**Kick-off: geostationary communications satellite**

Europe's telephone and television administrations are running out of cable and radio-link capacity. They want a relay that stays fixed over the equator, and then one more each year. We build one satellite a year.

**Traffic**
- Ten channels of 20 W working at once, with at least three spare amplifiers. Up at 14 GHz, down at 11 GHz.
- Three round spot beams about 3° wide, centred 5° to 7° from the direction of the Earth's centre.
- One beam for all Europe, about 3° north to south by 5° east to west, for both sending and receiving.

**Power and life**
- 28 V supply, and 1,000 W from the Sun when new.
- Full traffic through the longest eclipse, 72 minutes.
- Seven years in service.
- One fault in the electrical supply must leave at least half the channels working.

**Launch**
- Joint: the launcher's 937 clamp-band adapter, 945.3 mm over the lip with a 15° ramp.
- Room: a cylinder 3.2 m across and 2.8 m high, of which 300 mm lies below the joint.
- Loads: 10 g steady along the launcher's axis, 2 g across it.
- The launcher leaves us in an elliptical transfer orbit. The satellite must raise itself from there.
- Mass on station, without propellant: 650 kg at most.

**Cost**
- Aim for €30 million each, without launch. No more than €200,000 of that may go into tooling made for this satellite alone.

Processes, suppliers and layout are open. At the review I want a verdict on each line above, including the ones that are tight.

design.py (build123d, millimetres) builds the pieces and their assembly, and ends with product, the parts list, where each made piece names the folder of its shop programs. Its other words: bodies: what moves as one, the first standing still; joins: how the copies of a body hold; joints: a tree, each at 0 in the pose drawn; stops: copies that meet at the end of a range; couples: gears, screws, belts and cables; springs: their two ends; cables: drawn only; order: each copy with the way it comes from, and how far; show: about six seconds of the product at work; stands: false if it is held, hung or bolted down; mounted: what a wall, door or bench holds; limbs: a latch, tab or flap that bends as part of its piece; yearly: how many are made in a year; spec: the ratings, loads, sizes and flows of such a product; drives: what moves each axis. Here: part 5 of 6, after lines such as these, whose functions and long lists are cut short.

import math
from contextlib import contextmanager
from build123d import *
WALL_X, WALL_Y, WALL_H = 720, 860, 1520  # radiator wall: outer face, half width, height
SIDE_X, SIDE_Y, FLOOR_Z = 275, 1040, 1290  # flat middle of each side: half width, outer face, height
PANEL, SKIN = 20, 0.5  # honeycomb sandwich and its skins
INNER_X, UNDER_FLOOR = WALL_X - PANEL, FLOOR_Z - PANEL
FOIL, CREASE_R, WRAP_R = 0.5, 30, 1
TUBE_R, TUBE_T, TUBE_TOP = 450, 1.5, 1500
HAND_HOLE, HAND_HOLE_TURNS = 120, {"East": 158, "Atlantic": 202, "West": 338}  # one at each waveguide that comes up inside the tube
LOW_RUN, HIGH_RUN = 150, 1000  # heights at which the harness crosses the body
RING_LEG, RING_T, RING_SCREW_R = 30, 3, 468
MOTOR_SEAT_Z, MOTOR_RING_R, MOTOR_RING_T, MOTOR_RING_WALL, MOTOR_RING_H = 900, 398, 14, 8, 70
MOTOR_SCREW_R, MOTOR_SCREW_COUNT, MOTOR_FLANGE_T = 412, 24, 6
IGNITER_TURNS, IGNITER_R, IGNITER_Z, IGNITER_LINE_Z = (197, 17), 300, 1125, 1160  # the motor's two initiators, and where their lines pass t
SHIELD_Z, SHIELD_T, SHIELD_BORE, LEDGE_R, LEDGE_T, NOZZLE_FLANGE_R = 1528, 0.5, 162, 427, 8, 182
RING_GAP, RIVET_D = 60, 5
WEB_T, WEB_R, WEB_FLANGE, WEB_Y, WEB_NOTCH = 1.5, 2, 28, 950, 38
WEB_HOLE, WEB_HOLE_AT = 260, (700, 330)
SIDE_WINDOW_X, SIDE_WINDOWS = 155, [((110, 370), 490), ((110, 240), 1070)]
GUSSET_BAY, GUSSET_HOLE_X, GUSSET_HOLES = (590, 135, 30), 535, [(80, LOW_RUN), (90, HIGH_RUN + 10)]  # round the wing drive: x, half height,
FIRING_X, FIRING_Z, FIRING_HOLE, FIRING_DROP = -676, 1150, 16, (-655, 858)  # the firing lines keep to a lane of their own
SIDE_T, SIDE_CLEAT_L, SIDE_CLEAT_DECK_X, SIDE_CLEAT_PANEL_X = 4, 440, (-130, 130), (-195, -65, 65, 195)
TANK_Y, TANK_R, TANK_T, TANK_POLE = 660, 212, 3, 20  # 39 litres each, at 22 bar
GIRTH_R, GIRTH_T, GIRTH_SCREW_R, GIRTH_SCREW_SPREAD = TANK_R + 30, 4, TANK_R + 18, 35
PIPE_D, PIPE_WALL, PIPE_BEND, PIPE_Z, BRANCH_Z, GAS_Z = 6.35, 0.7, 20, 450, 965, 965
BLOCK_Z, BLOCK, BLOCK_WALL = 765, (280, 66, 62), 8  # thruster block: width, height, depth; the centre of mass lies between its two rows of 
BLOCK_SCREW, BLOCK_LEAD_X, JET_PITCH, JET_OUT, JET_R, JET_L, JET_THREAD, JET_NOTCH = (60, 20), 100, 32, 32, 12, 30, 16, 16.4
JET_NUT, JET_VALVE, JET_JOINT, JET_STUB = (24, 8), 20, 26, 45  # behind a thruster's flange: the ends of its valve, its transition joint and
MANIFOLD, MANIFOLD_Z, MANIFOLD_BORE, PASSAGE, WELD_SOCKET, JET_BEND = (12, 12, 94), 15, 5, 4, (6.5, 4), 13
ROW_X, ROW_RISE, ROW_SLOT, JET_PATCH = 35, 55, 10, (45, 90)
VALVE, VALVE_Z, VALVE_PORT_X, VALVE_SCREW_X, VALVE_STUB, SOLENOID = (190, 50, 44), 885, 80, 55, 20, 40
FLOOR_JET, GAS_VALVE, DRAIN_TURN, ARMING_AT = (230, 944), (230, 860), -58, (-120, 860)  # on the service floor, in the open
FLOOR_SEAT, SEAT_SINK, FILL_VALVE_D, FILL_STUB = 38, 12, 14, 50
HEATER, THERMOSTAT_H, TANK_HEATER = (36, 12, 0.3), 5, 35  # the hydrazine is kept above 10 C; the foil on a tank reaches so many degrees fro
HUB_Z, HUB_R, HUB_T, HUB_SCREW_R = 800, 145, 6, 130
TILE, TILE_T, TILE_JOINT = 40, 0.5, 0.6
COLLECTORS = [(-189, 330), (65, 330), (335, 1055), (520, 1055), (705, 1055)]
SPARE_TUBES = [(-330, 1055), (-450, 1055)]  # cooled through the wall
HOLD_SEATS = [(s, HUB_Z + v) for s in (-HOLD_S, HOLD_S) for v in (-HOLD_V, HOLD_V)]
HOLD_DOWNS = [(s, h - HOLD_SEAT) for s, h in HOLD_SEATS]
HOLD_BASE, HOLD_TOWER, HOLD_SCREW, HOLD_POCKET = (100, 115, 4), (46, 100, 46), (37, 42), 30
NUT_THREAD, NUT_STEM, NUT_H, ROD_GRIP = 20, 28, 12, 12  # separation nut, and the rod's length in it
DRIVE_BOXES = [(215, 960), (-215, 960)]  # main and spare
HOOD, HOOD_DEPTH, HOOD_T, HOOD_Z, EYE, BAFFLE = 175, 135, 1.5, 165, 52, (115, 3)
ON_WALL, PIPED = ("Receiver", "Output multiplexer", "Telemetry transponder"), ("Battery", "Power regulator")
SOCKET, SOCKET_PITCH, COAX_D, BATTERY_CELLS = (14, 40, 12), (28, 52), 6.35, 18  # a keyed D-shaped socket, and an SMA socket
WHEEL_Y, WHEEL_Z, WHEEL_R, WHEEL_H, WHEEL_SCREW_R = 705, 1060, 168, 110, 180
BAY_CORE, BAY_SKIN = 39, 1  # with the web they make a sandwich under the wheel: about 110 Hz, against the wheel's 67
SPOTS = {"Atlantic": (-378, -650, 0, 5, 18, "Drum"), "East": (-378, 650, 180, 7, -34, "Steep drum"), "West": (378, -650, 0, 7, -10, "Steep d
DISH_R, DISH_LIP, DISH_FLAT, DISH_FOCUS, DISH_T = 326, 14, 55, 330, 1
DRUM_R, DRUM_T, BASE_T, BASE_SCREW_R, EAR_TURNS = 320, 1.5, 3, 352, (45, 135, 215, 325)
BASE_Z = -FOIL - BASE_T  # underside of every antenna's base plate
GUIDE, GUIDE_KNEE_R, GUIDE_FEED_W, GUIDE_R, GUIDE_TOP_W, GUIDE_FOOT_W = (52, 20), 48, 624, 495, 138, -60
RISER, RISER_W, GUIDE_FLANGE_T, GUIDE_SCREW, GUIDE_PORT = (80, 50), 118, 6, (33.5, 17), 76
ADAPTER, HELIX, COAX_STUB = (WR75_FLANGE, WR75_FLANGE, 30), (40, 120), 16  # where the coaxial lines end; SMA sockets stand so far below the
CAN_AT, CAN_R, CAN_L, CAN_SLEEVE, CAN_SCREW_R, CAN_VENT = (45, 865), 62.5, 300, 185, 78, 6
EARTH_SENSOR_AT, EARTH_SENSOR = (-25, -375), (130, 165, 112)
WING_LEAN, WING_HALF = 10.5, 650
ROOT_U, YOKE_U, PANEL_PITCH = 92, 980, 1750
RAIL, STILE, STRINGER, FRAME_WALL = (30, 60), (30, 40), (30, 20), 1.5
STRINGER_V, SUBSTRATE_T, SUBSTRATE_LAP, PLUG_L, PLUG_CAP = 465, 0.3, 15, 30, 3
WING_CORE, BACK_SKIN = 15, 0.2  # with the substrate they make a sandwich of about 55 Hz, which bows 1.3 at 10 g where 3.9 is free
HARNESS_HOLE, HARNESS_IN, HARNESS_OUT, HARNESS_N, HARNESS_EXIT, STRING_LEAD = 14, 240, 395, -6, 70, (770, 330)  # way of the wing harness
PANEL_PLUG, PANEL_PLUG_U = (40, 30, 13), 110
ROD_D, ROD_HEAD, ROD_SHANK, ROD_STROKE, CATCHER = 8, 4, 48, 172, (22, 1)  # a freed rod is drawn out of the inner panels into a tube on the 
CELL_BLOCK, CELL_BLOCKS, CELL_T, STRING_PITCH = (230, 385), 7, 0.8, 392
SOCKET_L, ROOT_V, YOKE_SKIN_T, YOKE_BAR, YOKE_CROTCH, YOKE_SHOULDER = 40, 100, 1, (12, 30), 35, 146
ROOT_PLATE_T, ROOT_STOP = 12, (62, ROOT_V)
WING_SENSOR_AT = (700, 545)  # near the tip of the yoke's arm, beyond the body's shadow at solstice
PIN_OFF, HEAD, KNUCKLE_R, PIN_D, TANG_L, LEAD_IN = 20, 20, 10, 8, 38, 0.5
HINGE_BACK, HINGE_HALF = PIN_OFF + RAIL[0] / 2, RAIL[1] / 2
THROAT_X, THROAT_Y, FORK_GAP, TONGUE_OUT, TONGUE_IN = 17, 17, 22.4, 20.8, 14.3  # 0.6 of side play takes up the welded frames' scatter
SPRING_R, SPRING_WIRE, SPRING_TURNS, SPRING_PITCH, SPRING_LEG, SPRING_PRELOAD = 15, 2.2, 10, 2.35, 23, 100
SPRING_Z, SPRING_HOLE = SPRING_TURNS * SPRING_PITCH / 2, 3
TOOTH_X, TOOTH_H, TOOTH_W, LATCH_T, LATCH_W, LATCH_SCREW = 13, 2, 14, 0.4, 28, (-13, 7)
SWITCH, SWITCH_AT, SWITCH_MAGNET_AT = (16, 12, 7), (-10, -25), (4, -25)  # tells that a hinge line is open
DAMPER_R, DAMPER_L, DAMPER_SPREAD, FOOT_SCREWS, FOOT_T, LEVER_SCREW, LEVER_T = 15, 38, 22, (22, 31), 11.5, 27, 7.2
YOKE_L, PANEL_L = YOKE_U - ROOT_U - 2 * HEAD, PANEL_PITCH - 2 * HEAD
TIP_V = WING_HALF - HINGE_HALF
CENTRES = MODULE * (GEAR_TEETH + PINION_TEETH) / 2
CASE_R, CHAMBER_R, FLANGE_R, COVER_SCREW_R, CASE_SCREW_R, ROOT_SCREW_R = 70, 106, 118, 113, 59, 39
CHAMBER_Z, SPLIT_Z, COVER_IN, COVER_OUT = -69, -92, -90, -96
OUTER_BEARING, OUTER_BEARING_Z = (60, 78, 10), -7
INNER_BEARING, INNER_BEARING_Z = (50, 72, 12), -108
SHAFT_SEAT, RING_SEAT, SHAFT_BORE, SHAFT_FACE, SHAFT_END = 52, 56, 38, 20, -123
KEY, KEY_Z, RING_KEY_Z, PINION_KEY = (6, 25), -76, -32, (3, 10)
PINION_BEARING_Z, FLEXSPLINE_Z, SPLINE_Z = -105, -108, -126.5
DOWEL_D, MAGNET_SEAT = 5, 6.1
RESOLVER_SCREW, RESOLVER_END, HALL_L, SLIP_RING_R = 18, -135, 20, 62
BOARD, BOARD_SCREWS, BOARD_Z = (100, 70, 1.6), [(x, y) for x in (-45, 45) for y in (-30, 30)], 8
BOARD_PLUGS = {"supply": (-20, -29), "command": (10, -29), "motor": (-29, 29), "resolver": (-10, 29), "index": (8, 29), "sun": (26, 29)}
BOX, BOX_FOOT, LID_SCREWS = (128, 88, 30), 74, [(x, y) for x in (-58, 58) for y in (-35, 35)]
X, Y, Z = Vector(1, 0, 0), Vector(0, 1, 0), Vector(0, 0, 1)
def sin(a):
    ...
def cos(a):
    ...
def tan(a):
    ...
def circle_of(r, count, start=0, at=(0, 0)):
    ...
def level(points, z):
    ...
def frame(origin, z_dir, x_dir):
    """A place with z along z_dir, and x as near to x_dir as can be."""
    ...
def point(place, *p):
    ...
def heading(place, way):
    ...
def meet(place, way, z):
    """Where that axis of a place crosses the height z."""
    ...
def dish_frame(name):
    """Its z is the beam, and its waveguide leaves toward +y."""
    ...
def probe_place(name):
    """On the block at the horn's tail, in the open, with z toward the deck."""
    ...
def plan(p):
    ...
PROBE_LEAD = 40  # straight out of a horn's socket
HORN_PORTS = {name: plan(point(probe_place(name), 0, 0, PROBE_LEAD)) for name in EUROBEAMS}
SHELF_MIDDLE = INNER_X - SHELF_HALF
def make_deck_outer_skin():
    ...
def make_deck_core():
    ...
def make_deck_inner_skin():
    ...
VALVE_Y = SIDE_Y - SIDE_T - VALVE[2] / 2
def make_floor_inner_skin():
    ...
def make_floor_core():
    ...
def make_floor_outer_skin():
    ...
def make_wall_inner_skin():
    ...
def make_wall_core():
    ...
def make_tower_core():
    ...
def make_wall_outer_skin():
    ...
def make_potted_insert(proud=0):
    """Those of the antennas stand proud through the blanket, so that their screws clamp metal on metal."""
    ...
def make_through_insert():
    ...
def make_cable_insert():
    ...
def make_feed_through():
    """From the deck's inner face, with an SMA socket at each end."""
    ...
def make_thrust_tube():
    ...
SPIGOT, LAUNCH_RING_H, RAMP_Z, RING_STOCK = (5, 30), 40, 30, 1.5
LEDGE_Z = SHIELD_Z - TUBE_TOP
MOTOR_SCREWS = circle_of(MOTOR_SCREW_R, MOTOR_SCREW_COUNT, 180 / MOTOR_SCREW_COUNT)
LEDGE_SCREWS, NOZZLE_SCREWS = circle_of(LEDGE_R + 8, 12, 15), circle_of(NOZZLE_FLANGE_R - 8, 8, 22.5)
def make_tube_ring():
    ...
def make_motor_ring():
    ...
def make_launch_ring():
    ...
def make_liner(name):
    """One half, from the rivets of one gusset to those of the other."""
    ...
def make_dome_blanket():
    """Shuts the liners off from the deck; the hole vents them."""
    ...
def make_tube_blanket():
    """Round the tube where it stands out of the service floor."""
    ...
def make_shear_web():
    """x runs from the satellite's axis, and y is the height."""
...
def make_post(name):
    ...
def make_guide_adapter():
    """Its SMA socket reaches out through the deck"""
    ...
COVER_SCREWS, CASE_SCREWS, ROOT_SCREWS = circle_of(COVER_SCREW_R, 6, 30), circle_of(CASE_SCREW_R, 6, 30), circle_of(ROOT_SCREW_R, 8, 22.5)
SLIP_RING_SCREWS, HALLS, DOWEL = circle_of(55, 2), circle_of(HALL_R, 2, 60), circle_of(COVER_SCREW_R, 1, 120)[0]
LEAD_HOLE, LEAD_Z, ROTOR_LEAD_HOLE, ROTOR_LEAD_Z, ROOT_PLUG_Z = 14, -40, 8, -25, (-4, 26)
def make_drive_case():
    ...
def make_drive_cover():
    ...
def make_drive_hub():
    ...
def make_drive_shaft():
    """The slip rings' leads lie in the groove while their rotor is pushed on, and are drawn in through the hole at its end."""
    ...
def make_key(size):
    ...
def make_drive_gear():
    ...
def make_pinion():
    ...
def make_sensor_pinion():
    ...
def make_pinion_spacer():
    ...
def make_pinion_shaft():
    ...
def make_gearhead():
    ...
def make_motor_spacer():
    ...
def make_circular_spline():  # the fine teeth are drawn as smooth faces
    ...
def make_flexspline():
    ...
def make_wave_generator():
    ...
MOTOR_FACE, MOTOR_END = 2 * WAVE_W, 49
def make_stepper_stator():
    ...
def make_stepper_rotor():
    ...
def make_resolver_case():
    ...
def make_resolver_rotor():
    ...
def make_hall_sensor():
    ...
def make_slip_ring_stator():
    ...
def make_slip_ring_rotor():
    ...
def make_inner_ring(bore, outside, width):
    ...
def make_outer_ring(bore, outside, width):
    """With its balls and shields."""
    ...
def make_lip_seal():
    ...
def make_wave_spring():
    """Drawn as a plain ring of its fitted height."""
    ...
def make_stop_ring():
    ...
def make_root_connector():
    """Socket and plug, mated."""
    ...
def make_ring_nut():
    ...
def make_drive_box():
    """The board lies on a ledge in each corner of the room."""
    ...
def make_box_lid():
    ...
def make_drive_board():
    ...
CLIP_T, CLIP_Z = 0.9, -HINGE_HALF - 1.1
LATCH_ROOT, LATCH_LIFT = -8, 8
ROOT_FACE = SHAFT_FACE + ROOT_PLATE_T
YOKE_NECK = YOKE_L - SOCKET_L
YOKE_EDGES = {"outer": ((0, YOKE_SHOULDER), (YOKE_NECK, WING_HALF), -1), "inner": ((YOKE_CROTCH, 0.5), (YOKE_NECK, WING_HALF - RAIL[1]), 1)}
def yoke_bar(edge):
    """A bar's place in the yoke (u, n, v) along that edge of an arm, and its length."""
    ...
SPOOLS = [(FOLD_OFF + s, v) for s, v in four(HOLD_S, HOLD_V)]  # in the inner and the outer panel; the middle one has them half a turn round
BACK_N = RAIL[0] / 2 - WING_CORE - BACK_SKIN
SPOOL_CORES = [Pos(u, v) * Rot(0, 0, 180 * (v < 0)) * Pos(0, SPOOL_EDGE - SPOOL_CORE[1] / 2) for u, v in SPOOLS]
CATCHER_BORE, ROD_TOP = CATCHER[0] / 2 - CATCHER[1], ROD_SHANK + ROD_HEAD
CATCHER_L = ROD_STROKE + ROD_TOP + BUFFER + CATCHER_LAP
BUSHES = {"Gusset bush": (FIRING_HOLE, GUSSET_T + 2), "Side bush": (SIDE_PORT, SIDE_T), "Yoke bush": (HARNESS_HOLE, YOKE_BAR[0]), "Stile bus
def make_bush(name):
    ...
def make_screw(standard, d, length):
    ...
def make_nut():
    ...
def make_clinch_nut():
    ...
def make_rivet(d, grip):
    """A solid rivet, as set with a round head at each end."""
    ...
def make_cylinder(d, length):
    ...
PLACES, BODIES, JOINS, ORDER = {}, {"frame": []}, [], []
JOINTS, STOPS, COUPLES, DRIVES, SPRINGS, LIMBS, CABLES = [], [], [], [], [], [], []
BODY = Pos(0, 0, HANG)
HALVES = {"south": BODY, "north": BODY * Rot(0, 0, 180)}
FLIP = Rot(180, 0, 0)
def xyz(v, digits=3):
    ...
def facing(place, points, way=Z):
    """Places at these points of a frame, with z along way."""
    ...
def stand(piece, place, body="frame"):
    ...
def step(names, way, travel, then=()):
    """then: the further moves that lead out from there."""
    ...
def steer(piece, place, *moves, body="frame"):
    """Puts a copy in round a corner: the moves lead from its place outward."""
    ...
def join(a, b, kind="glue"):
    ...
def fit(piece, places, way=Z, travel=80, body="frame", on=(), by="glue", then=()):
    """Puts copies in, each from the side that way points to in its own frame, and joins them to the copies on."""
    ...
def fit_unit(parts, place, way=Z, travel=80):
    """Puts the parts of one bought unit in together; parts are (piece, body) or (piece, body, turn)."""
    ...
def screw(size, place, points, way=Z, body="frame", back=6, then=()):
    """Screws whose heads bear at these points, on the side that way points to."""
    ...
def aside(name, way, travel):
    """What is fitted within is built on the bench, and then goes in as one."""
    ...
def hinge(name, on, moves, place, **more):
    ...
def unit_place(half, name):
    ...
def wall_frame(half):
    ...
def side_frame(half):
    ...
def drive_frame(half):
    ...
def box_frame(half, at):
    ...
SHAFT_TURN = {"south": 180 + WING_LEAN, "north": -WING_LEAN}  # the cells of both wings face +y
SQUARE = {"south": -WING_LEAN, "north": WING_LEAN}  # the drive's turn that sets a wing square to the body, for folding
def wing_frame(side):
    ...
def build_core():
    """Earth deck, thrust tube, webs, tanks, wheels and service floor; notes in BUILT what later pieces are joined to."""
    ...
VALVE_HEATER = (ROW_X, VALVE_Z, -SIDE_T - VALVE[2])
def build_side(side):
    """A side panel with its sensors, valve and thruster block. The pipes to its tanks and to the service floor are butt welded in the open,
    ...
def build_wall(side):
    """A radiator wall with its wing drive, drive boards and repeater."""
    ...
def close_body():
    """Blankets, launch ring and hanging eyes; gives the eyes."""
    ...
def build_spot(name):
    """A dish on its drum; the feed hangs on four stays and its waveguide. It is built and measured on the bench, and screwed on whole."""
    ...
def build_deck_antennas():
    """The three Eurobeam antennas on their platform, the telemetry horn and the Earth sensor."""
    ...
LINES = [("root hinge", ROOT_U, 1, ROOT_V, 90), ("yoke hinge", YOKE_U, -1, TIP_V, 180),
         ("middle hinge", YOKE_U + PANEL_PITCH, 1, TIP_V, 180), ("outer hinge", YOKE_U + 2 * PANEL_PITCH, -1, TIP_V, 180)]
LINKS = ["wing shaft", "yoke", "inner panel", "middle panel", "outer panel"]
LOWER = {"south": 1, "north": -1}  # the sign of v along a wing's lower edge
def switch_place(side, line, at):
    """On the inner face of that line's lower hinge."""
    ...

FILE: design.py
def build_wing(side):
    """Root plate, yoke and three panels, each pinned to the one before."""
    wing, links = wing_frame(side), [f"{side} {link}" for link in LINKS]
    out, shaft = heading(wing, X), drive_frame(HALVES[side]) * Rot(0, 0, SHAFT_TURN[side])
    hinges = [[wing * Pos(u, pins * PIN_OFF, hand * v) * Rot(90 - 90 * pins, 0, 0) for hand in (-1, 1)] for _, u, pins, v, _ in LINES]
    forks, tongues = {}, {}

    def fit_hinges(line, sockets):
        """Each is wound and pinned on the bench, where its spring holds it open on its stop; then its fork goes into the link before."""
        name, _, pins, _, _ = LINES[line]
        forks[line], tongues[line] = [], []
        for number, (hand, place, socket) in enumerate(zip((-1, 1), hinges[line], sockets), 1):
            headed = place * Rot(90 - 90 * hand * pins, 0, 0)
            with aside(f"{side} {name} {number}", out, 60):
                tongues[line].append(fit("Hinge tongue", place, body=links[line + 1]))
                fit("Hinge bush", [place * turn * Pos(0, 0, TONGUE_OUT) for turn in (Location(), FLIP)], travel=20, body=links[line + 1], on=tongues[line][-1], by="press")
                spring = stand("Hinge spring", place, links[line])
                step([spring, stand("Spring arbor", place, links[line])], -out, 40)
                forks[line].append(fit("Hinge fork", place, -X, body=links[line], on=socket))
                fit("Hinge pin", headed, body=links[line])
                fit("E-clip", headed * Pos(0, 0, CLIP_Z + 0.05) * Rot(0, 0, -90 * hand * pins), -X, 30, links[line])
            SPRINGS.append({"copy": spring, "from": [links[line], xyz(point(place, -SPRING_LEG, -SPRING_R, -SPRING_Z))],
                            "to": [links[line + 1], xyz(point(place, SPRING_LEG, -SPRING_R, SPRING_Z))]})

    def fit_damper(line):
        """On the upper hinge: outside it at the root, where the harness runs between the hinges, and inside it elsewhere."""
        place = hinges[line][LOWER[side] < 0]
        face = LOWER[side] * LINES[line][2] * (1 if line else -1)
        seat = place * frame((0, 0, face * HINGE_HALF), Z * face, X)
        turns = [face * (hand * DAMPER_SPREAD - 90) for hand in (-1, 1)]
        fit_unit([("Damper case", links[line], turns[0]), ("Damper lever", links[line + 1], turns[1])], seat, travel=15)
        screw("Screw M4x20", seat * Rot(0, 0, turns[0]), [(r, 0, FOOT_T) for r in FOOT_SCREWS], body=links[line])
        screw("Screw M4x16", seat * Rot(0, 0, turns[1]), [(LEVER_SCREW, 0, LEVER_T)], body=links[line + 1])

    def fit_latch(line):
        name, _, _, _, fold = LINES[line]
        place = hinges[line][0] * frame((0, -HINGE_BACK, 0), -Y, X)
        latch = fit("Latch", place, body=links[line])
        screw("Button screw M4x8", place, [(LATCH_SCREW[0], y, LATCH_T) for y in (-LATCH_SCREW[1], LATCH_SCREW[1])], body=links[line])
        LIMBS.append({"name": f"{side} {name} latch", "of": latch, "box": [[LATCH_ROOT, -LATCH_W, -1], [30, LATCH_W, 6]],
                      "at": xyz(point(place, LATCH_ROOT, 0, LATCH_T / 2)), "axis": xyz(heading(place, -Y), 8), "range": [0, LATCH_LIFT]})
        fit("Reed switch", switch_place(side, line, SWITCH_AT), travel=12, body=links[line], on=forks[line][LOWER[side] > 0])
        fit("Magnet", switch_place(side, line, SWITCH_MAGNET_AT), travel=12, body=links[line + 1], on=tongues[line][LOWER[side] > 0])
        fit_damper(line)
        first = {0: [], 1: [0], 2: [3], 3: []}[line]
        after = {f"{side} wing drive": SQUARE[side]} if line < 2 else {}
        for other in first:
            after |= {f"{side} {LINES[other][0]} latch": LATCH_LIFT, f"{side} {LINES[other][0]}": LINES[other][4]}
        hinge(f"{side} {name}", links[line], links[line + 1], hinges[line][0], range=[0, fold], after=after | {f"{side} {name} latch": LATCH_LIFT}, holds_by=[latch, tongues[line][0]])
        STOPS.append({"joint": f"{side} {name}", "at": 0, "between": [tongues[line][0], forks[line][0]]})
        STOPS.append({"joint": f"{side} {name}", "at": fold, "between": [tongues[line][0], forks[line][0]] if line else [skins[1], stop]})

    def fit_bush(piece, tube, place, way, body):
        """Where the harness crosses a tube along x."""
        length = BUSHES[piece][1]
        fit(piece, facing(place, [(way * length / 2, 0, 0)], X * way), travel=length + 4, body=body, on=tube, by="press")

    def sockets_at(u, v, body, **how):
        return fit("Hinge socket", [wing * frame((u, 0, hand * v), X, Y) for hand in (-1, 1)], body=body, **how)

    def screw_tangs(panel, end, body):
        for hand in (-1, 1):
            screw("Button screw M5x10", panel, [(end * (PANEL_L - TANG_L) / 2, 0, hand * WING_HALF)], Z * hand, body)

    def fit_rod(name, seat, spool):
        """Drawn freed. To tie a folded wing it is pushed in and screwed into its nut with 29 N m, by a long socket spanner through the open cap."""
        free = seat * Pos(0, 0, ROD_STROKE)
        spring = fit("Rod spring", seat, body=links[-1])
        with aside(name, heading(seat, Z), 280):
            head = fit("Rod head", free, body=name)
            fit("Tie rod", free, -Z, 20, name)
        with aside(f"{name} catcher", heading(seat, Z), 250):
            cap = fit("Catcher cap", seat * Pos(0, 0, CATCHER_L), body=links[-1])
            buffer = fit("Rod buffer", free * Pos(0, 0, ROD_TOP), -Z, body=links[-1], on=cap)
            fit("Rod catcher", seat, -Z, body=links[-1], on=[cap, spool])
        JOINTS.append({"name": name, "type": "slide", "on": links[-1], "moves": name, "at": xyz(free.position), "axis": xyz(heading(seat, -Z), 8), "range": [0, ROD_STROKE]})
        STOPS.extend({"joint": name, "at": at, "between": [head, other]} for at, other in ((0, buffer), (ROD_STROKE, spool)))
        SPRINGS.append({"copy": spring, "from": [links[-1], xyz(seat.position)], "to": [name, xyz(point(free, 0, 0, ROD_SHANK))]})

    with aside(f"{side} root", out, 60):
        plate = fit("Root plate", shaft * Pos(0, 0, SHAFT_FACE), body=links[0])
        sockets = sockets_at(ROOT_FACE, ROOT_V, links[0], on=plate, by="weld")
        stop = fit("Yoke stop", shaft * Pos(*ROOT_STOP, ROOT_FACE), body=links[0])
        screw("Screw M5x20", shaft, [(*ROOT_STOP, SHAFT_FACE)], -Z, links[0])
    screw("Screw M6x20", shaft, level(ROOT_SCREWS, ROOT_FACE), body=links[0])
    fit_hinges(0, sockets)
    yoke = wing * Pos(ROOT_U + HEAD, 0, 0)
    with aside(f"{side} yoke", out, 80):
        skins = [fit("Yoke skin", yoke * frame((0, -RAIL[0] / 2 - YOKE_SKIN_T, 0), Y, X), body=links[1])]
        inner = sockets_at(ROOT_U + HEAD, ROOT_V, links[1], way=X)
        sockets = sockets_at(ROOT_U + HEAD + YOKE_NECK, TIP_V, links[1], way=X)
        bars = [fit(f"Yoke {edge} bar", yoke * Rot(turn, 0, 0) * yoke_bar(edge)[0], -Y * cos(turn), body=links[1]) for edge in YOKE_EDGES for turn in (0, 180)]
        bar, length = yoke_bar("inner")
        fit_bush("Yoke bush", bars[2 + (LOWER[side] < 0)], yoke * Rot(90 - 90 * LOWER[side], 0, 0) * bar * Pos(0, 0, length - HARNESS_EXIT), -1, links[1])
        skins.append(fit("Yoke skin", yoke * frame((0, RAIL[0] / 2, 0), Y, X), body=links[1]))
        join(skins, inner + sockets + bars)
        fit("Wing sun sensor", yoke * frame((WING_SENSOR_AT[0], RAIL[0] / 2 + YOKE_SKIN_T, LOWER[side] * WING_SENSOR_AT[1]), Y, X), body=links[1], on=skins[1])
    for tongue, socket in zip(tongues[0], inner):
        join(tongue, socket)
    fit_latch(0)
    fit_hinges(1, sockets)
    for line, name in enumerate(("Inner", "Middle", "Outer"), 1):
        body, panel, way = links[line + 1], wing * Pos(LINES[line][1] + PANEL_PITCH / 2, 0, 0), -LINES[line][2]
        face, up = panel * frame((0, RAIL[0] / 2, 0), Y, X * way), -way * LOWER[side]

        def bay(n, t):
            """The place of a layer that lies from n to n + t, beside the stringer."""
            return panel * frame((0, n + t * (up < 0), 0), Y * up, X * way)

        with aside(body, out, 80):
            stringer = fit("Panel stringer", panel * frame((0, 0, LOWER[side] * STRINGER_V), X, Y), body=body)
            stiles = fit("Panel stile", [panel * frame((hand * (PANEL_L - STILE[1]) / 2, 0, 0), Z * LOWER[side], Y) for hand in (-1, 1)], X, body=body, on=stringer, by="weld")
            rails = fit("Panel rail", [panel * frame((0, 0, hand * TIP_V), X, Y * hand) for hand in (-1, 1)], Y, body=body, on=stiles, by="weld")
            for stile, hand, v in list(zip(stiles, (-1, 1), (HARNESS_IN, HARNESS_OUT)))[:1 + (line < 3)]:
                fit_bush("Stile bush", stile, panel * Pos(hand * (PANEL_L - STILE[1]) / 2, HARNESS_N, LOWER[side] * v), hand, body)
            substrate = fit("Substrate", face, body=body, on=[stringer, *stiles, *rails])
            core = fit("Panel core", bay(BACK_N + BACK_SKIN, WING_CORE), Z * -up, body=body, on=[substrate, stringer, *stiles])
            blocks = fit("Spool core", [panel * frame((0, BACK_N + BACK_SKIN + WING_CORE * (way > 0), 0), Y * -way, X * way) * at for at in SPOOL_CORES], Z * way, body=body, on=[substrate, core])
            back = fit("Panel back", bay(BACK_N, BACK_SKIN), Z * -up, body=body, on=[core, *blocks])
            fit("Panel connector", wing * frame((LINES[line][1] + PANEL_PLUG_U, BACK_N, LOWER[side] * HARNESS_IN), -Y, X), body=body, on=back)
            seats = [panel * frame((way * u, 0, v), Y * way, X) for u, v in SPOOLS]
            spools = [fit(f"{name} spool", seat, -Z, 60, body, block) for seat, block in zip(seats, blocks)]
            for row, piece in zip((-1, 0, 1), ("Right cell string", "Cell string", "Left cell string")):
                fit(piece, face * Pos(0, row * STRING_PITCH, SUBSTRATE_T), body=body, on=substrate)
        for tongue, rail in zip(tongues[line], rails):
            join(tongue, rail)
        screw_tangs(panel, -1, body)
        fit_latch(line)
        if line < 3:
            fit_hinges(line + 1, rails)
        else:
            fit("Rail plug", [panel * frame((PANEL_L / 2, 0, hand * TIP_V), X, Y) for hand in (-1, 1)], body=body)
            for number, (seat, spool) in enumerate(zip(seats, spools), 1):
                fit_rod(f"{side} rod {number}", seat * Pos(0, 0, PIN_OFF), spool)
        screw_tangs(panel, 1, body)


build_core()
for side in HALVES:
    build_side(side)
for side in HALVES:
    build_wall(side)
EYES = close_body()
for spot in SPOTS:
    build_spot(spot)
build_deck_antennas()
for side in HALVES:
    build_wing(side)
fit("Apogee motor", BODY * Pos(0, 0, MOTOR_SEAT_Z), travel=1400)
screw("Screw M8x20", BODY, level(MOTOR_SCREWS, MOTOR_SEAT_Z + MOTOR_FLANGE_T))
for half in HALVES.values():  # the transfer lines are screwed into the motor first
    steer("Heat shield", half * Pos(0, 0, SHIELD_Z), Z * (LAUNCH_RING_H - LEDGE_Z + 1), heading(half, Y * 500))
screw("Button screw M4x8", BODY, level(LEDGE_SCREWS, SHIELD_Z + SHIELD_T), back=40)
for x, y in NOZZLE_SCREWS:
    steer("Button screw M4x8", BODY * Pos(x, y, SHIELD_Z + SHIELD_T), Z * 25, Vector(x, y), Z * 250)


# ---------------------------------------------------------------- the harness
# Cables are tied to bonded mounts every 150, and sleeved where they leave the wing drive; ties and sleeves are left out
# The 11 GHz power runs in flexible WR75 guide, 0.4 dB a metre, which is drawn by its thickness and without its flange screws
LOOM, COAX, BRAID, WING_LEAD, FLEX_GUIDE = "white plastic", "copper", "tin-plated steel", "black rubber", 12
LANE_X, LANE_Y, GUIDE_X = -485, 280, -508  # the harness climbs between the thrust tube and the wall's equipment
BEHIND_SIDE, SIDE_CLIMB_X = SIDE_Y - 75, -290


def cable(d, finish, corners, radius=None):
    """A cable through corners of (body, point), which it rounds with four diameters."""
    through = [[corners[0][0], xyz(corners[0][1]), xyz((corners[1][1] - corners[0][1]).normalized())]]
    room = [(b - a).length / (2.05 if 0 < k < len(corners) - 2 else 1.05) for k, ((_, a), (_, b)) in enumerate(zip(corners, corners[1:]))]
    for k, ((_, before), (body, at), (_, after)) in enumerate(zip(corners, corners[1:], corners[2:])):
        coming, going = (at - before).normalized(), (after - at).normalized()
        back = min(max((radius or 4 * d) * tan(coming.get_angle(going) / 2), d), room[k], room[k + 1])
        through += [[body, xyz(at - coming * back), xyz(coming)], [body, xyz(at + going * back), xyz(going)]]
    through.append([corners[-1][0], xyz(corners[-1][1]), through[-1][2]])
    CABLES.append({"d": d, "finish": finish, "through": through})


def lead(place, d, *stretches, finish=LOOM, radius=None):
    """A fixed cable, through stretches of points. Those without a height lie in the high run, where each cable takes its own."""
    run = HIGH_RUN + 5 * (len(CABLES) % 12 - 4)
    cable(d, finish, [("frame", point(place, *(*p, run)[:3])) for stretch in stretches for p in stretch], radius)


def within(place, *points):
    return [tuple(point(place, *p)) for p in points]


def turned(points):
    """The same way in the other half."""
    return [(-x, -y, *z) for x, y, *z in points]


def socket(name, plug, out=LANE_X):
    """From a unit's socket down to the high run, or out from the wall."""
    x, y, z = point(unit_place(Location(), name), *unit_sockets(name)[plug])
    return [(x, y, z), (out, y, z) if name in ON_WALL else (x, y)]


def into(name, plug, out=LANE_X):
    return socket(name, plug, out)[::-1]


def lane(side, *heights):
    """Up the lane on that side from these heights, to the high run."""
    x, y = LANE_X + 5 * (len(CABLES) % 6), side * (LANE_Y + 5 * (len(CABLES) // 6 % 10))
    return [*((x, y, z) for z in heights), (x, y)]


def to_radio(plug):
    """From the high run down to the transponder."""
    end = into("Telemetry transponder", plug)
    return lane(-1, end[0][2])[::-1] + end


def cross_over():
    """The high run through the gusset, toward -y."""
    return [(6 * (len(CABLES) % 7 - 3) - GUSSET_HOLE_X, y) for y in (40, -40)]


def to_power(plug, *heights):
    """Up the lane on the battery's side, and through the gusset to the regulator."""
    return lane(1, *heights) + cross_over() + lane(-1) + into("Power regulator", plug)


def web_hole():
    """Through the web, toward -x."""
    y, z = WEB_HOLE_AT
    return [(x, y, z + 6 * (len(CABLES) % 8)) for x in (35, -35)]


def gusset_hole(across, up, z=LOW_RUN):
    """Through the gusset, toward -y."""
    return [(across - GUSSET_HOLE_X, y, z + up) for y in (70, -70)]


def board_plug(at, name):
    """From a plug on a drive board, through its notch in the box."""
    x, y = BOARD_PLUGS[name]
    notch = BOX[2] - 1.8
    return within(box_frame(Location(), at), (x, y, BOARD_Z + BOARD[2]), (x, y, notch), (x, math.copysign(BOX[1] / 2 + 18, y), notch))


def wire_drive(half):
    """Each board has its own windings in motor and resolver, and its own index sensor."""
    drive, behind = drive_frame(Location()), SPLINE_Z - MOTOR_END - 15

    def off_wall(at, name, x):
        start = board_plug(at, name)
        return [*start, (x, *start[-1][1:])]

    def from_rings(x, z, h):
        """Out of the case, round the gusset's flange, and up to that height."""
        clear, bend = math.copysign(60, x), CASE_R + 30
        return within(drive, *((*at, LEAD_Z + z) for at in ((x, math.sqrt(SLIP_RING_R ** 2 - x * x)), (x, bend - x), (clear + x, bend - x), (clear + x, h - HUB_Z))))

    for k, (at, hand) in enumerate(zip(DRIVE_BOXES, (1, -1))):
        ends = {"motor": (CENTRES, 10 * hand, SPLINE_Z - MOTOR_END), "resolver": (-CENTRES, 5 * hand, RESOLVER_END), "index": (*HALLS[k], COVER_OUT - HALL_L)}
        for name, (x, y, z) in ends.items():
            across = [(-WALL_X - behind, -hand * s, HIGH_RUN - 26) for s in (40, -40)] if x * hand < 0 else []
            lead(half, 3, off_wall(at, name, -WALL_X - behind), across, within(drive, (x, y, behind), (x, y, z)))
        sun = board_plug(at, "sun")
        lead(half, 2.5, from_rings(3 * hand, 4, sun[0][2]), sun[::-1])
        supply, command = off_wall(at, "supply", -600), off_wall(at, "command", -590)
        lead(half, 3, supply, to_power(f"drive {k}") if hand < 0 else lane(-1) + into("Power regulator", f"drive {k}"))
        lead(half, 3, command, cross_over()[::-1] if hand > 0 else [], into("Attitude control unit", f"drive {k}"))
    lead(half, 7, from_rings(0, -2.5, HIGH_RUN + 30), [(-600, -60, HIGH_RUN + 30)], lane(-1), into("Power regulator", "array"))
    lead(half, 2.5, from_rings(0, 4, HIGH_RUN + 10), [(-600, -60, HIGH_RUN + 10)], to_radio("switches"))


def wire_amplifiers(half):
    """Each has its own supply, its own line from the receiver and its own guide to the multiplexer."""
    for k, (s, h) in enumerate(COLLECTORS + SPARE_TUBES):
        def plug(name, out):
            x, y, z = point(wall_frame(Location()) * Pos(s, h, -PANEL), *AMPLIFIER_SOCKETS[name])
            return [(x, y, z), (out, y, z)]

        plane = GUIDE_X + (FLEX_GUIDE + 2) * (k % 3)
        line, guide = into("Receiver", f"coax {k}"), into("Output multiplexer", f"guide {k}", plane)
        if h > HUB_Z:
            beside, climb = [(-560, 25 - s)], ()
            way_in = [(-580, -25 - s), *(cross_over()[::-1] if s > 0 else ()), line[0][:2]]
            way_out = [*(gusset_hole(32, 3 + (FLEX_GUIDE + 2) * (k % 2), HIGH_RUN) if s < 0 else ()), (*guide[0][:2], 880)]
        else:
            beside, climb = [], (LOW_RUN,)
            way_in = [*(gusset_hole(0, 25)[::-1] if s > 0 else ()), (*line[0][:2], 420)]
            way_out = [*(gusset_hole(-14, 0) if s < 0 else ()), (*guide[0][:2], 400)]
        lead(half, 3.6, plug("supply", -560), beside, to_power(f"amplifier {k}", *climb) if s < 0 else lane(-1, *climb) + into("Power regulator", f"amplifier {k}"))
        lead(half, 3.6, plug("coax", -580), way_in, line, finish=COAX)
        lead(half, FLEX_GUIDE, plug("guide", plane), way_out, guide, finish=COAX)


def wire_control(half):
    """Power to the units, and the control unit's lines to wheel and sensors."""
    control, power = "Attitude control unit", "Power regulator"
    lead(half, 8, socket("Battery", "power"), to_power("battery"))
    lead(half, 2.5, socket("Battery", "heater"), to_power("battery heater"))
    lead(half, 4, socket("Receiver", "supply"), to_power("Receiver", 560))
    lead(half, 4, socket(control, "supply"), cross_over(), lane(-1), into(power, control))
    for name in ("Firing unit", "Safe and arm device"):
        lead(half, 4, socket(name, "supply"), into(power, name))
    lead(half, 4, socket(power, "Telemetry transponder"), to_radio("supply"))
    lead(half, 4, socket(control, "telemetry"), cross_over(), to_radio("control"))
    lead(half, 3, socket("Firing unit", "command"), to_radio("firing"))
    face = -WEB_T / 2 - BAY_CORE - BAY_SKIN - WHEEL_H
    lead(half, 4, [(x, WHEEL_Y + 15, WHEEL_Z) for x in (face, face - 40)], to_power("wheel"))
    lead(half, 3, [(x, WHEEL_Y - 15, WHEEL_Z) for x in (face, face - 40)], lane(1), into(control, "wheel"))
    lead(half, 3, [(0, SIDE_Y + HOOD_T, HOOD_Z), (0, BEHIND_SIDE, HOOD_Z), (SIDE_CLIMB_X, BEHIND_SIDE, HOOD_Z)], lane(1, HOOD_Z), into(control, "sun"))
    lead(half, 3, [(0, SIDE_Y, ACQUISITION_SCREW_Z), (0, BEHIND_SIDE, ACQUISITION_SCREW_Z), (0, BEHIND_SIDE), (SIDE_CLIMB_X, BEHIND_SIDE)], lane(1), into(control, "acquisition"))

def wire_propulsion(half):
    """Both solenoids, the pressure gauge and eight thrusters; heaters on tanks, valve, manifolds and every wet pipe but the short jet pipes."""
    control, side = "Attitude control unit", side_frame(Location())
    block, climb, (heater_x, _, back) = side * Pos(0, BLOCK_Z, 0), [(SIDE_CLIMB_X, BEHIND_SIDE)], VALVE_HEATER

    def from_side(place, *points):
        way = within(place, *points, (*points[-1][:2], BEHIND_SIDE - SIDE_Y))
        return [*way, (*climb[0], way[-1][2]), *climb]

    for k, ((x, y, z), way) in enumerate(JETS):
        hole, valve = math.copysign(BLOCK_LEAD_X, x or y), z - JET_VALVE + 2
        start = [(x - way.X * JET_VALVE, y - math.copysign(5.6, y), z), (hole + way.X * 8, y / 2, z), (hole, y / 13, 18)] if x else [(math.copysign(6.5, y), y, valve), (0.8 * hole, y, valve), (0.988 * hole, 0, valve - 4)]
        lead(half, 1.6, from_side(block, *start), lane(1), into(control, f"thruster {k}"))
    for k, hand in enumerate((-1, 1), 2):
        way = [(5, JET_ROWS[1] + MANIFOLD[1] / 2 + 3, MANIFOLD_Z), (BLOCK_LEAD_X - 12, JET_ROWS[1] + MANIFOLD[1] / 2 + 3, 20), (BLOCK_LEAD_X + 1.2, 0, 18)]
        lead(half, 1.6, from_side(block * Rot(0, 0, 90 - 90 * hand), *way), to_power(f"heater {k}"))
    lead(half, 1.6, from_side(side, (heater_x, VALVE_Z, back - THERMOSTAT_H)), to_power("heater 4"))
    lead(half, 1.6, from_side(side, (VALVE_PORT_X, VALVE_Z + 12, back)), to_power("heater 5"))
    lead(half, 2.5, from_side(side, (VALVE_PORT_X, VALVE_Z - 12, back)), lane(1), into(control, "pressure"))
    for k, hand in enumerate((-1, 1)):
        x, (jet_x, jet_y), top = hand * ROW_X, (hand * FLOOR_JET[0], FLOOR_JET[1]), FLOOR_Z - SEAT_SINK - JET_VALVE
        lead(half, 3, [(x, VALVE_Y, VALVE_Z + VALVE[1] / 2 + SOLENOID), (x, VALVE_Y), (x, BEHIND_SIDE)], climb, lane(1), into(control, f"valve {k}"))
        lead(half, 1.6, [(jet_x, jet_y + 5.6, top), (jet_x, jet_y + 5.6, top - 20), (jet_x, BEHIND_SIDE)], climb, lane(1), into(control, f"thruster {len(JETS) + k}"))
        ridge = point(Pos(hand * SHELF_MIDDLE, TANK_Y, GIRTH_Z - GIRTH_T / 2) * Rot(0, 191.5, 0), 0, 0, TANK_R + 5)
        lead(half, 1.6, [tuple(ridge), (*plan(ridge), WEB_HOLE_AT[1])], web_hole() if hand > 0 else [], to_power(f"heater {k}", WEB_HOLE_AT[1]))
    for name in ("Propellant pipe", "Drain pipe", "Branch pipe", "Row pipe"):
        for pipe in PLACES[name]:
            if heading(half, Y).dot(pipe.position) > 0:
                inboard = math.copysign(PIPE_D / 2 + 0.6, heading(pipe, Y).dot(heading(half, -Y)))
                way = [Vector(x, inboard, z) for x, _, z in PIPES[name]]
                for end, near in ((0, 1), (-1, -2)):
                    way[end] += (way[near] - way[end]).normalized() * PIPE_SOCKET
                lead(pipe, 1.2, way, finish="#c2601a plastic", radius=PIPE_BEND)


def wire_firing(half):
    """Each half fires its wing's four nuts, and one of the motor's two initiators by way of its own safe and arm device."""
    def from_unit(plug, name="Firing unit"):
        x, y, z = socket(name, plug)[0]
        return [(x, y, z), (x, y, FIRING_Z), (FIRING_X, y, FIRING_Z)]

    for k, (s, h) in enumerate(HOLD_SEATS):
        x, y = FIRING_DROP[0], math.copysign(FIRING_DROP[1], -s)
        way = [(FIRING_X, -s, h)] if h > HUB_Z else [(x, y, FIRING_Z), (x, y, h), (x, -s, h)]
        lead(half, 2.5, from_unit(f"nut {k}"), [(FIRING_X, -s, FIRING_Z + 3 * k)], way, [(NUT_STEM - HOLD_TOWER[2] - WALL_X, -s, h)])
    lead(half, 4, from_unit("arming"), [(FIRING_X, 740, FIRING_Z - 5), (-600, 830, FIRING_Z), (-200, 900, UNDER_FLOOR - 35), *((*ARMING_AT, UNDER_FLOOR - z) for z in (35, 5))])
    lead(half, 2.5, from_unit("igniter"), from_unit("firing", "Safe and arm device")[::-1])
    start = socket("Safe and arm device", "transfer")[0]
    to_motor = within(Rot(0, 0, IGNITER_TURNS[0]), (TUBE_R + 60, 0, IGNITER_LINE_Z), (IGNITER_R, 0, IGNITER_LINE_Z), (IGNITER_R, 0, IGNITER_Z))
    lead(half, 5, [start, (*start[:2], IGNITER_LINE_Z)], to_motor, finish="stainless steel")  # a shielded explosive transfer line


def wire_antennas():
    """Guides and coaxial lines from the feeds; the two halves share the telemetry horn and the Earth sensor."""
    def hand_hole(name, z=LOW_RUN, r=TUBE_R + 100):
        return level(circle_of(r, 1, HAND_HOLE_TURNS[name]), z)

    def from_spot(name):
        foot = dish_frame(name) * Pos(0, GUIDE_R, GUIDE_FOOT_W - GUIDE_FLANGE_T)
        return [tuple(foot.position), tuple(meet(foot, Z, LOW_RUN)), *hand_hole(name)]

    def from_horn(name, z):
        return [(*HORN_PORTS[name], h) for h in (PANEL + SOCKET[2], z)]

    def from_earth_sensor(name, shift):
        """Out of the tube above that antenna's guide; the leads to both halves share one insert in the deck."""
        x, y, z = EARTH_SENSOR_AT[0] + shift, EARTH_SENSOR_AT[1], LOW_RUN + 30
        return [(x, y, -FOIL), (x, y, z), *hand_hole(name, z, TUBE_R - 100), *hand_hole(name, z)]

    south, north = HALVES.values()
    for name, at in HORN_PORTS.items():  # with an SMA plug at each end, coupled once the horn is on
        lead(BODY, 3.6, within(probe_place(name), (0, 0, SOCKET[2]), (0, 0, PROBE_LEAD)), [(*at, -COAX_STUB)], finish=COAX)
    adapter = [(*HORN_PORTS["Transmit"], z) for z in (PANEL + ADAPTER[2], LOW_RUN)]
    for half, port, start in ((north, "near", adapter), (south, "far", from_spot("East")), (south, "near", from_spot("Atlantic")), (north, "far", from_spot("West"))):
        end = into("Output multiplexer", f"guide {port}", GUIDE_X)
        way = gusset_hole(14, 0) if port == "far" else [(-430, -330, LOW_RUN)] if half is north else []
        lead(half, FLEX_GUIDE, turned(start) if half is north else start, way, [(*end[0][:2], 350)], end, finish=COAX)
    uplink, low = into("Receiver", "coax antenna"), WEB_HOLE_AT[1]
    lead(south, 5, from_horn("Receive", low), web_hole(), [(*uplink[0][:2], low)], uplink, finish=COAX)
    lead(north, 5, turned(from_horn("Spare", 65)), [(*uplink[0][:2], 65)], uplink, finish=COAX)
    lead(south, 4, [(*CAN_AT, BASE_Z), (*CAN_AT, low)], web_hole(), lane(1, low), cross_over(), to_radio("coax antenna"), finish=COAX)
    lead(south, 3, from_earth_sensor("Atlantic", -1.7), lane(-1, LOW_RUN + 30), cross_over()[::-1], into("Attitude control unit", "earth"))
    lead(south, 4, turned(socket("Telemetry transponder", "coax other half")), web_hole(), lane(1, low), cross_over(), to_radio("coax other half"), finish=COAX)
    link = socket("Attitude control unit", "other half")
    lead(south, 4, turned(link + cross_over() + lane(-1, low)[::-1]), web_hole(), lane(1, low), link[::-1])
    lead(north, 3, turned(from_earth_sensor("West", 1.7)), lane(1, LOW_RUN + 30), into("Attitude control unit", "earth"))


def wire_earths():
    """Braids earth each blanket, the mirrors and the dishes. Hems, flaps and skins are bonded with conductive adhesive on masked spots."""
    def braid(place, a, b):
        lead(place, 1.2, [a, *((*p[:2], max(a[2], b[2]) + 6) for p in (a, b)), b], finish=BRAID)

    for half in HALVES.values():
        tower = wall_frame(half) * Pos(*HOLD_DOWNS[-1], 0)
        braid(tower, (-HOLD_SCREW[0], 0, HOLD_BASE[2]), (-HOLD_SCREW[0] - 25, 0, TILE_T))
        tower = wall_frame(half) * Pos(*HOLD_DOWNS[0], 0)
        braid(tower, (HOLD_SCREW[0], 0, HOLD_BASE[2]), (HOLD_SCREW[0] + 25, 0, FOIL))
        braid(side_frame(half) * Rot(0, 180, 0), (80 - SIDE_WINDOW_X, 400, SIDE_T), (40 - SIDE_WINDOW_X, 400, 0))
        braid(half * Pos(0, RING_SCREW_R, FLOOR_Z), (0, 0, RING_T), (0, 30, FOIL))
    braid(BODY * Pos(*CAN_AT, 0) * FLIP, (-CAN_SCREW_R, 0, -BASE_Z), (-CAN_SCREW_R - 25, 0, FOIL))
    for name in SPOTS:
        way = [(DISH_R - 2, 0, LIP_W), (DISH_R - 2, 0, LIP_W - 20), (DRUM_R, 0, LIP_W - 20)]
        lead(BODY * dish_frame(name) * Rot(0, 0, 70), 1.2, way, finish=BRAID)


def wire_wing(side):
    """From the slip rings to the plug in the shaft, and on from plug to plug. At each hinge the cables lie along the pin, and twist."""
    wing, links, lower = wing_frame(side), [f"{side} {link}" for link in LINKS], LOWER[side]
    bar, length = yoke_bar("inner")
    way_out = [point(Pos(ROOT_U + HEAD, 0, 0) * bar, x, 0, length - HARNESS_EXIT) for x in (22, -30)]
    cells = RAIL[0] / 2 + SUBSTRATE_T

    def run(link, shift, *points):
        return [(links[link], point(wing, u, n + shift[0], lower * (v + shift[1]))) for u, n, v in points]

    def to_yoke(shift):
        return run(0, shift, (ROOT_PLUG_Z[1], 0, 0), (ROOT_FACE + 8, 0, 0), (ROOT_U - 24, PIN_OFF - 6, -40), (ROOT_U, PIN_OFF, -12)) + run(1, shift, (ROOT_U, PIN_OFF, 18))

    def to_line(line, shift):
        """From the plug before that hinge line."""
        if line == 1:
            return to_yoke(shift) + run(1, shift, (ROOT_U + HEAD - 2, 0, 45), (ROOT_U + 90, 0, 55), *way_out)
        u = LINES[line - 1][1] + PANEL_PLUG_U + PANEL_PLUG[0] / 2
        return run(line, shift, (u, HARNESS_N, HARNESS_IN), (u + 110, HARNESS_N, HARNESS_IN), (u + 190, HARNESS_N, HARNESS_OUT))

    def across(line, shift):
        """Over that hinge line, and through the next panel's stile to its plug."""
        _, u, pins, _, _ = LINES[line]
        return (run(line, shift, (u, HARNESS_N, HARNESS_OUT), (u, pins * PIN_OFF, 365))
                + run(line + 1, shift, (u, pins * PIN_OFF, 295), (u, HARNESS_N, HARNESS_IN), (u + PANEL_PLUG_U - PANEL_PLUG[0] / 2, HARNESS_N, HARNESS_IN)))

    def to_switch(line):
        return [(links[line], point(switch_place(side, line, SWITCH_AT), 0, 0, SWITCH[2] + z)) for z in (20, 0)]

    cable(5, WING_LEAD, run(0, (0, 0), (ROTOR_LEAD_Z, -RING_SEAT / 2, 0), (ROTOR_LEAD_Z, 0, 0), (ROOT_PLUG_Z[0], 0, 0)))
    thick, (sun, *thin) = circle_of(2.4, 3), [(4.2 * cos(a), 4.2 * sin(a)) for a in (60, 180, 289, 311)]
    for line in (1, 2, 3):
        u = LINES[line][1]
        for d, shifts in ((4, thick[line - 1:]), (1.6, thin[line:])):
            for shift in shifts:
                cable(d, WING_LEAD, to_line(line, shift) + across(line, shift))
        beside = run(line, thin[line - 1], (u + SWITCH_AT[0], HARNESS_N, HARNESS_OUT)) if line > 1 else []
        cable(1.6, WING_LEAD, to_line(line, thin[line - 1]) + beside + to_switch(line))
        string, edge = u + PANEL_PITCH / 2 - STRING_LEAD[0], PANEL_PLUG[1] / 2
        for k, n in ((-1, -10), (0, -7), (1, -7)):
            cable(2.5, WING_LEAD, run(line + 1, (0, 0), (string, n, HARNESS_IN + (edge if k > 0 else -edge)), (string, n, k * STRING_LEAD[1]), (string, cells, k * STRING_LEAD[1])))
        bleed = string + 15  # the frame's charge leaks to the harness's screen through 50 kilohm in the plug
        cable(1.2, BRAID, run(line + 1, (0, 0), (bleed, HARNESS_N, HARNESS_IN + edge), (bleed, HARNESS_N, HARNESS_IN + 45), (bleed, BACK_N, HARNESS_IN + 45)))
    cable(1.6, WING_LEAD, to_yoke((0, 7))[:2] + to_switch(0))
    sensor, over_skin, (u, _, v) = ROOT_U + HEAD + WING_SENSOR_AT[0], PIN_OFF + 4, way_out[-1]
    cable(2.5, WING_LEAD, to_line(1, sun) + run(1, (0, 0), (u, over_skin, v), (sensor + 18, over_skin, WING_SENSOR_AT[1])))


for side, half in HALVES.items():
    wire_drive(half)
    wire_amplifiers(half)
    wire_control(half)
    wire_propulsion(half)
    wire_firing(half)
    wire_wing(side)
wire_antennas()
wire_earths()


def copies(name, piece):
    return [place * piece for place in PLACES[name]]


if __name__ == "__main__":
    assembly = Compound(children=[
        *copies("Deck outer skin", make_deck_outer_skin()),  # Deck outer skin
        *copies("Deck core", make_deck_core()),  # Deck core
        *copies("Deck inner skin", make_deck_inner_skin()),  # Deck inner skin
        *copies("Potted insert", make_potted_insert()),  # Potted insert
        *copies("Antenna insert", make_potted_insert(FOIL)),  # Antenna insert
        *copies("Cable insert", make_cable_insert()),  # Cable insert
        *copies("Feed-through", make_feed_through()),  # Feed-through
        *copies("Attitude control unit", make_unit("Attitude control unit")),  # Attitude control unit
        *copies("Screw M5x12", make_screw("ISO4762", 5, 12)),  # Screw M5x12
        *copies("Telemetry transponder", make_unit("Telemetry transponder")),  # Telemetry transponder
        *copies("Firing unit", make_unit("Firing unit")),  # Firing unit
        *copies("Safe and arm device", make_unit("Safe and arm device")),  # Safe and arm device
        *copies("Arming socket", make_arming_socket()),  # Arming socket
        *copies("Thrust tube", make_thrust_tube()),  # Thrust tube
        *copies("Tube ring", make_tube_ring()),  # Tube ring
        *copies("Motor ring", make_motor_ring()),  # Motor ring
        *copies("Lower liner", make_liner("Lower liner")),  # Lower liner
        *copies("Upper liner", make_liner("Upper liner")),  # Upper liner
        *copies("Dome blanket", make_dome_blanket()),  # Dome blanket
        *copies("Rivet 5x4.6", make_rivet(RIVET_D, 4.6)),  # Rivet 5x4.6
        *copies("Rivet 5x6.6", make_rivet(RIVET_D, 6.6)),  # Rivet 5x6.6
        *copies("Rivet 5x9.6", make_rivet(RIVET_D, 9.6)),  # Rivet 5x9.6
        *copies("Shear web", make_shear_web()),  # Shear web
        *copies("Wheel core", make_wheel_core()),  # Wheel core
        *copies("Wheel skin", make_wheel_skin()),  # Wheel skin
        *copies("Gusset", make_gusset()),  # Gusset
        *copies("Gusset bush", make_bush("Gusset bush")),  # Gusset bush
        *copies("Wheel case", make_wheel_case()),  # Wheel case
        *copies("Wheel rotor", make_wheel_rotor()),  # Wheel rotor
        *copies("Screw M5x16", make_screw("ISO4762", 5, 16)),  # Screw M5x16
        *copies("Lock nut M5", make_nut()),  # Lock nut M5
        *copies("Receiver", make_unit("Receiver")),  # Receiver
        *copies("Output multiplexer", make_unit("Output multiplexer")),  # Output multiplexer
        *copies("Tank shelf", make_tank_shelf()),  # Tank shelf
        *copies("Tank beam", make_tank_beam()),  # Tank beam
        *copies("Clinch nut", make_clinch_nut()),  # Clinch nut
        *copies("Girth washer", make_girth_washer()),  # Girth washer
        *copies("Girth ring", make_girth_ring()),  # Girth ring
        *copies("Tank half", make_tank_half()),  # Tank half
        *copies("Tank boss", make_tank_boss()),  # Tank boss
        *copies("Tank vane", make_tank_vane()),  # Tank vane
        *copies("Tank heater", make_tank_heater()),  # Tank heater
        *copies("Fill valve", make_fill_valve()),  # Fill valve
        *copies("Floor inner skin", make_floor_inner_skin()),  # Floor inner skin
        *copies("Floor core", make_floor_core()),  # Floor core
        *copies("Floor outer skin", make_floor_outer_skin()),  # Floor outer skin
        *copies("Thruster seat", make_thruster_seat()),  # Thruster seat
        *copies("Battery", make_unit("Battery")),  # Battery
        *copies("Power regulator", make_unit("Power regulator")),  # Power regulator
        *copies("Heat pipe", make_heat_pipe()),  # Heat pipe
        *copies("Screw M5x30", make_screw("ISO4762", 5, 30)),  # Screw M5x30
        *copies("Side cleat", make_side_cleat()),  # Side cleat
        *copies("Wall cleat", make_wall_cleat()),  # Wall cleat
        *copies("Side panel", make_side_panel()),  # Side panel
        *copies("Side stiffener", make_side_stiffener()),  # Side stiffener
        *copies("Pipe saddle", make_pipe_saddle()),  # Pipe saddle
        *copies("Side bush", make_bush("Side bush")),  # Side bush
        *copies("Sensor hood", make_sensor_hood()),  # Sensor hood
        *copies("Sun sensor", make_sun_sensor()),  # Sun sensor
        *copies("Sensor mask", make_sensor_mask()),  # Sensor mask
        *copies("Sensor baffle", make_sensor_baffle()),  # Sensor baffle
        *copies("Acquisition sensor", make_acquisition_sensor()),  # Acquisition sensor
        *copies("Screw M4x12", make_screw("ISO4762", 4, 12)),  # Screw M4x12
        *copies("Thruster block", make_thruster_block()),  # Thruster block
        *copies("Latch valve", make_latch_valve()),  # Latch valve
        *copies("Manifold", make_manifold()),  # Manifold
        *copies("Jet pipe", make_pipe("Jet pipe", JET_BEND)),  # Jet pipe
        *copies("Row pipe", make_pipe("Row pipe")),  # Row pipe
        *copies("Patch heater", make_patch_heater()),  # Patch heater
        *copies("Countersunk screw M5x12", make_screw("ISO10642", 5, 12)),  # Countersunk screw M5x12
        *copies("Propellant pipe", make_pipe("Propellant pipe")),  # Propellant pipe
        *copies("Gas pipe", make_pipe("Gas pipe")),  # Gas pipe
        *copies("Drain pipe", make_pipe("Drain pipe")),  # Drain pipe
        *copies("Branch pipe", make_pipe("Branch pipe")),  # Branch pipe
        *copies("Wall inner skin", make_wall_inner_skin()),  # Wall inner skin
        *copies("Wall core", make_wall_core()),  # Wall core
        *copies("Tower core", make_tower_core()),  # Tower core
        *copies("Wall outer skin", make_wall_outer_skin()),  # Wall outer skin
        *copies("Through insert", make_through_insert()),  # Through insert
        *copies("Drive case", make_drive_case()),  # Drive case
        *copies("Dowel", make_cylinder(DOWEL_D, 12)),  # Dowel
        *copies("Bearing 6800 inner ring", make_inner_ring(10, 19, 5)),  # Bearing 6800 inner ring
        *copies("Bearing 6800 outer ring", make_outer_ring(10, 19, 5)),  # Bearing 6800 outer ring
        *copies("Bearing 61812 inner ring", make_inner_ring(*OUTER_BEARING)),  # Bearing 61812 inner ring
        *copies("Bearing 61812 outer ring", make_outer_ring(*OUTER_BEARING)),  # Bearing 61812 outer ring
        *copies("Lip seal", make_lip_seal()),  # Lip seal
        *copies("Drive shaft", make_drive_shaft()),  # Drive shaft
        *copies("Shaft key", make_key(KEY)),  # Shaft key
        *copies("Slip ring stator", make_slip_ring_stator()),  # Slip ring stator
        *copies("Slip ring rotor", make_slip_ring_rotor()),  # Slip ring rotor
        *copies("Countersunk screw M3x16", make_screw("ISO10642", 3, 16)),  # Countersunk screw M3x16
        *copies("Drive gear", make_drive_gear()),  # Drive gear
        *copies("Magnet", make_cylinder(6, 3)),  # Magnet
        *copies("Drive cover", make_drive_cover()),  # Drive cover
        *copies("Gearhead", make_gearhead()),  # Gearhead
        *copies("Bearing 6805 inner ring", make_inner_ring(25, 37, 7)),  # Bearing 6805 inner ring
        *copies("Bearing 6805 outer ring", make_outer_ring(25, 37, 7)),  # Bearing 6805 outer ring
        *copies("Pinion shaft", make_pinion_shaft()),  # Pinion shaft
        *copies("Circular spline", make_circular_spline()),  # Circular spline
        *copies("Flexspline", make_flexspline()),  # Flexspline
        *copies("Screw M3x8", make_screw("ISO4762", 3, 8)),  # Screw M3x8
        *copies("Motor spacer", make_motor_spacer()),  # Motor spacer
        *copies("Stepper stator", make_stepper_stator()),  # Stepper stator
        *copies("Stepper rotor", make_stepper_rotor()),  # Stepper rotor
        *copies("Wave generator", make_wave_generator()),  # Wave generator
        *copies("Set screw M3x4", make_screw("ISO4026", 3, 4)),  # Set screw M3x4
        *copies("Screw M3x20", make_screw("ISO4762", 3, 20)),  # Screw M3x20
        *copies("Pinion key", make_key(PINION_KEY)),  # Pinion key
        *copies("Pinion", make_pinion()),  # Pinion
        *copies("Pinion spacer", make_pinion_spacer()),  # Pinion spacer
        *copies("Countersunk screw M3x12", make_screw("ISO10642", 3, 12)),  # Countersunk screw M3x12
        *copies("Resolver case", make_resolver_case()),  # Resolver case
        *copies("Resolver rotor", make_resolver_rotor()),  # Resolver rotor
        *copies("Sensor pinion", make_sensor_pinion()),  # Sensor pinion
        *copies("Hall sensor", make_hall_sensor()),  # Hall sensor
        *copies("Wave spring", make_wave_spring()),  # Wave spring
        *copies("Bearing 61910 inner ring", make_inner_ring(*INNER_BEARING)),  # Bearing 61910 inner ring
        *copies("Bearing 61910 outer ring", make_outer_ring(*INNER_BEARING)),  # Bearing 61910 outer ring
        *copies("Stop ring", make_stop_ring()),  # Stop ring
        *copies("Ring nut", make_ring_nut()),  # Ring nut
        *copies("Root connector", make_root_connector()),  # Root connector
        *copies("Drive hub", make_drive_hub()),  # Drive hub
        *copies("Drive box", make_drive_box()),  # Drive box
        *copies("Drive board", make_drive_board()),  # Drive board
        *copies("Box lid", make_box_lid()),  # Box lid
        *copies("Screw M3x12", make_screw("ISO4762", 3, 12)),  # Screw M3x12
        *copies("Tube amplifier", make_tube_amplifier(True)),  # Tube amplifier
        *copies("Spare tube amplifier", make_tube_amplifier(False)),  # Spare tube amplifier
        *copies("Corner post", make_corner_post()),  # Corner post
        *copies("Post bracket", make_post_bracket()),  # Post bracket
        *copies("Screw M5x35", make_screw("ISO4762", 5, 35)),  # Screw M5x35
        *copies("Countersunk screw M5x30", make_screw("ISO10642", 5, 30)),  # Countersunk screw M5x30
        *copies("Mirror field", make_mirror_field()),  # Mirror field
        *copies("Collector cowl", make_collector_cowl()),  # Collector cowl
        *copies("Collector radiator", make_collector_radiator()),  # Collector radiator
        *copies("Screw M6x50", make_screw("ISO4762", 6, 50)),  # Screw M6x50
        *copies("Hold-down", make_hold_down()),  # Hold-down
        *copies("Separation nut", make_separation_nut()),  # Separation nut
        *copies("Wall blanket", make_wall_blanket()),  # Wall blanket
        *copies("Wall hem", make_wall_hem()),  # Wall hem
        *copies("Mirror tape", make_mirror_tape()),  # Mirror tape
        *copies("Flap", make_flap()),  # Flap
        *copies("Side blanket", make_side_blanket()),  # Side blanket
        *copies("Side hem", make_side_hem()),  # Side hem
        *copies("Seam tape", make_seam_tape()),  # Seam tape
        *copies("Facet hem", make_facet_hem()),  # Facet hem
        *copies("Small patch", make_patch("Small patch")),  # Small patch
        *copies("Large patch", make_patch("Large patch")),  # Large patch
        *copies("Jet patch", make_jet_patch()),  # Jet patch
        *copies("Thruster", make_thruster()),  # Thruster
        *copies("Thruster inlet", make_thruster_inlet()),  # Thruster inlet
        *copies("Jet nut", make_jet_nut()),  # Jet nut
        *copies("Block wrap", make_wrap("Block wrap")),  # Block wrap
        *copies("Hood wrap", make_wrap("Hood wrap")),  # Hood wrap
        *copies("Top blanket", make_top_blanket()),  # Top blanket
        *copies("Tube blanket", make_tube_blanket()),  # Tube blanket
        *copies("Launch ring", make_launch_ring()),  # Launch ring
        *copies("Deck blanket", make_deck_blanket()),  # Deck blanket
        *copies("Blanket stud", make_blanket_stud()),  # Blanket stud
        *copies("Eye bolt", make_eye_bolt()),  # Eye bolt
        *copies("Spot base", make_spot_base()),  # Spot base
        *copies("Drum", make_drum("Drum")),  # Drum
        *copies("Steep drum", make_drum("Steep drum")),  # Steep drum
        *copies("Rim lug", make_rim_lug()),  # Rim lug
        *copies("Guide tie", make_guide_tie()),  # Guide tie
        *copies("Atlantic riser", make_riser("Atlantic")),  # Atlantic riser
        *copies("East riser", make_riser("East")),  # East riser
        *copies("West riser", make_riser("West")),  # West riser
        *copies("Riser flange", make_riser_flange()),  # Riser flange
        *copies("Guide adapter", make_guide_adapter()),  # Guide adapter
        *copies("Dish", make_dish()),  # Dish
        *copies("Dish ring", make_dish_ring()),  # Dish ring
        *copies("Dish cap", make_dish_cap()),  # Dish cap
        *copies("Feed tube", make_feed_tube()),  # Feed tube
        *copies("Waveguide", make_waveguide(1)),  # Waveguide
        *copies("Guide stub", make_waveguide(0)),  # Guide stub
        *copies("Guide leg", make_waveguide(2)),  # Guide leg
        *copies("Feed fin", make_feed_fin()),  # Feed fin
        *copies("Guide flange", make_guide_flange()),  # Guide flange
        *copies("Guide foot", make_guide_foot()),  # Guide foot
        *copies("Guide cheek", make_guide_cheek()),  # Guide cheek
        *copies("Feed plug", make_feed_plug()),  # Feed plug
        *copies("Feed collar", make_feed_collar()),  # Feed collar
        *copies("Feed horn", make_feed_horn()),  # Feed horn
        *copies("Stay", make_stay()),  # Stay
        *copies("Platform", make_platform()),  # Platform
        *copies("Transmit post", make_post("Transmit")),  # Transmit post
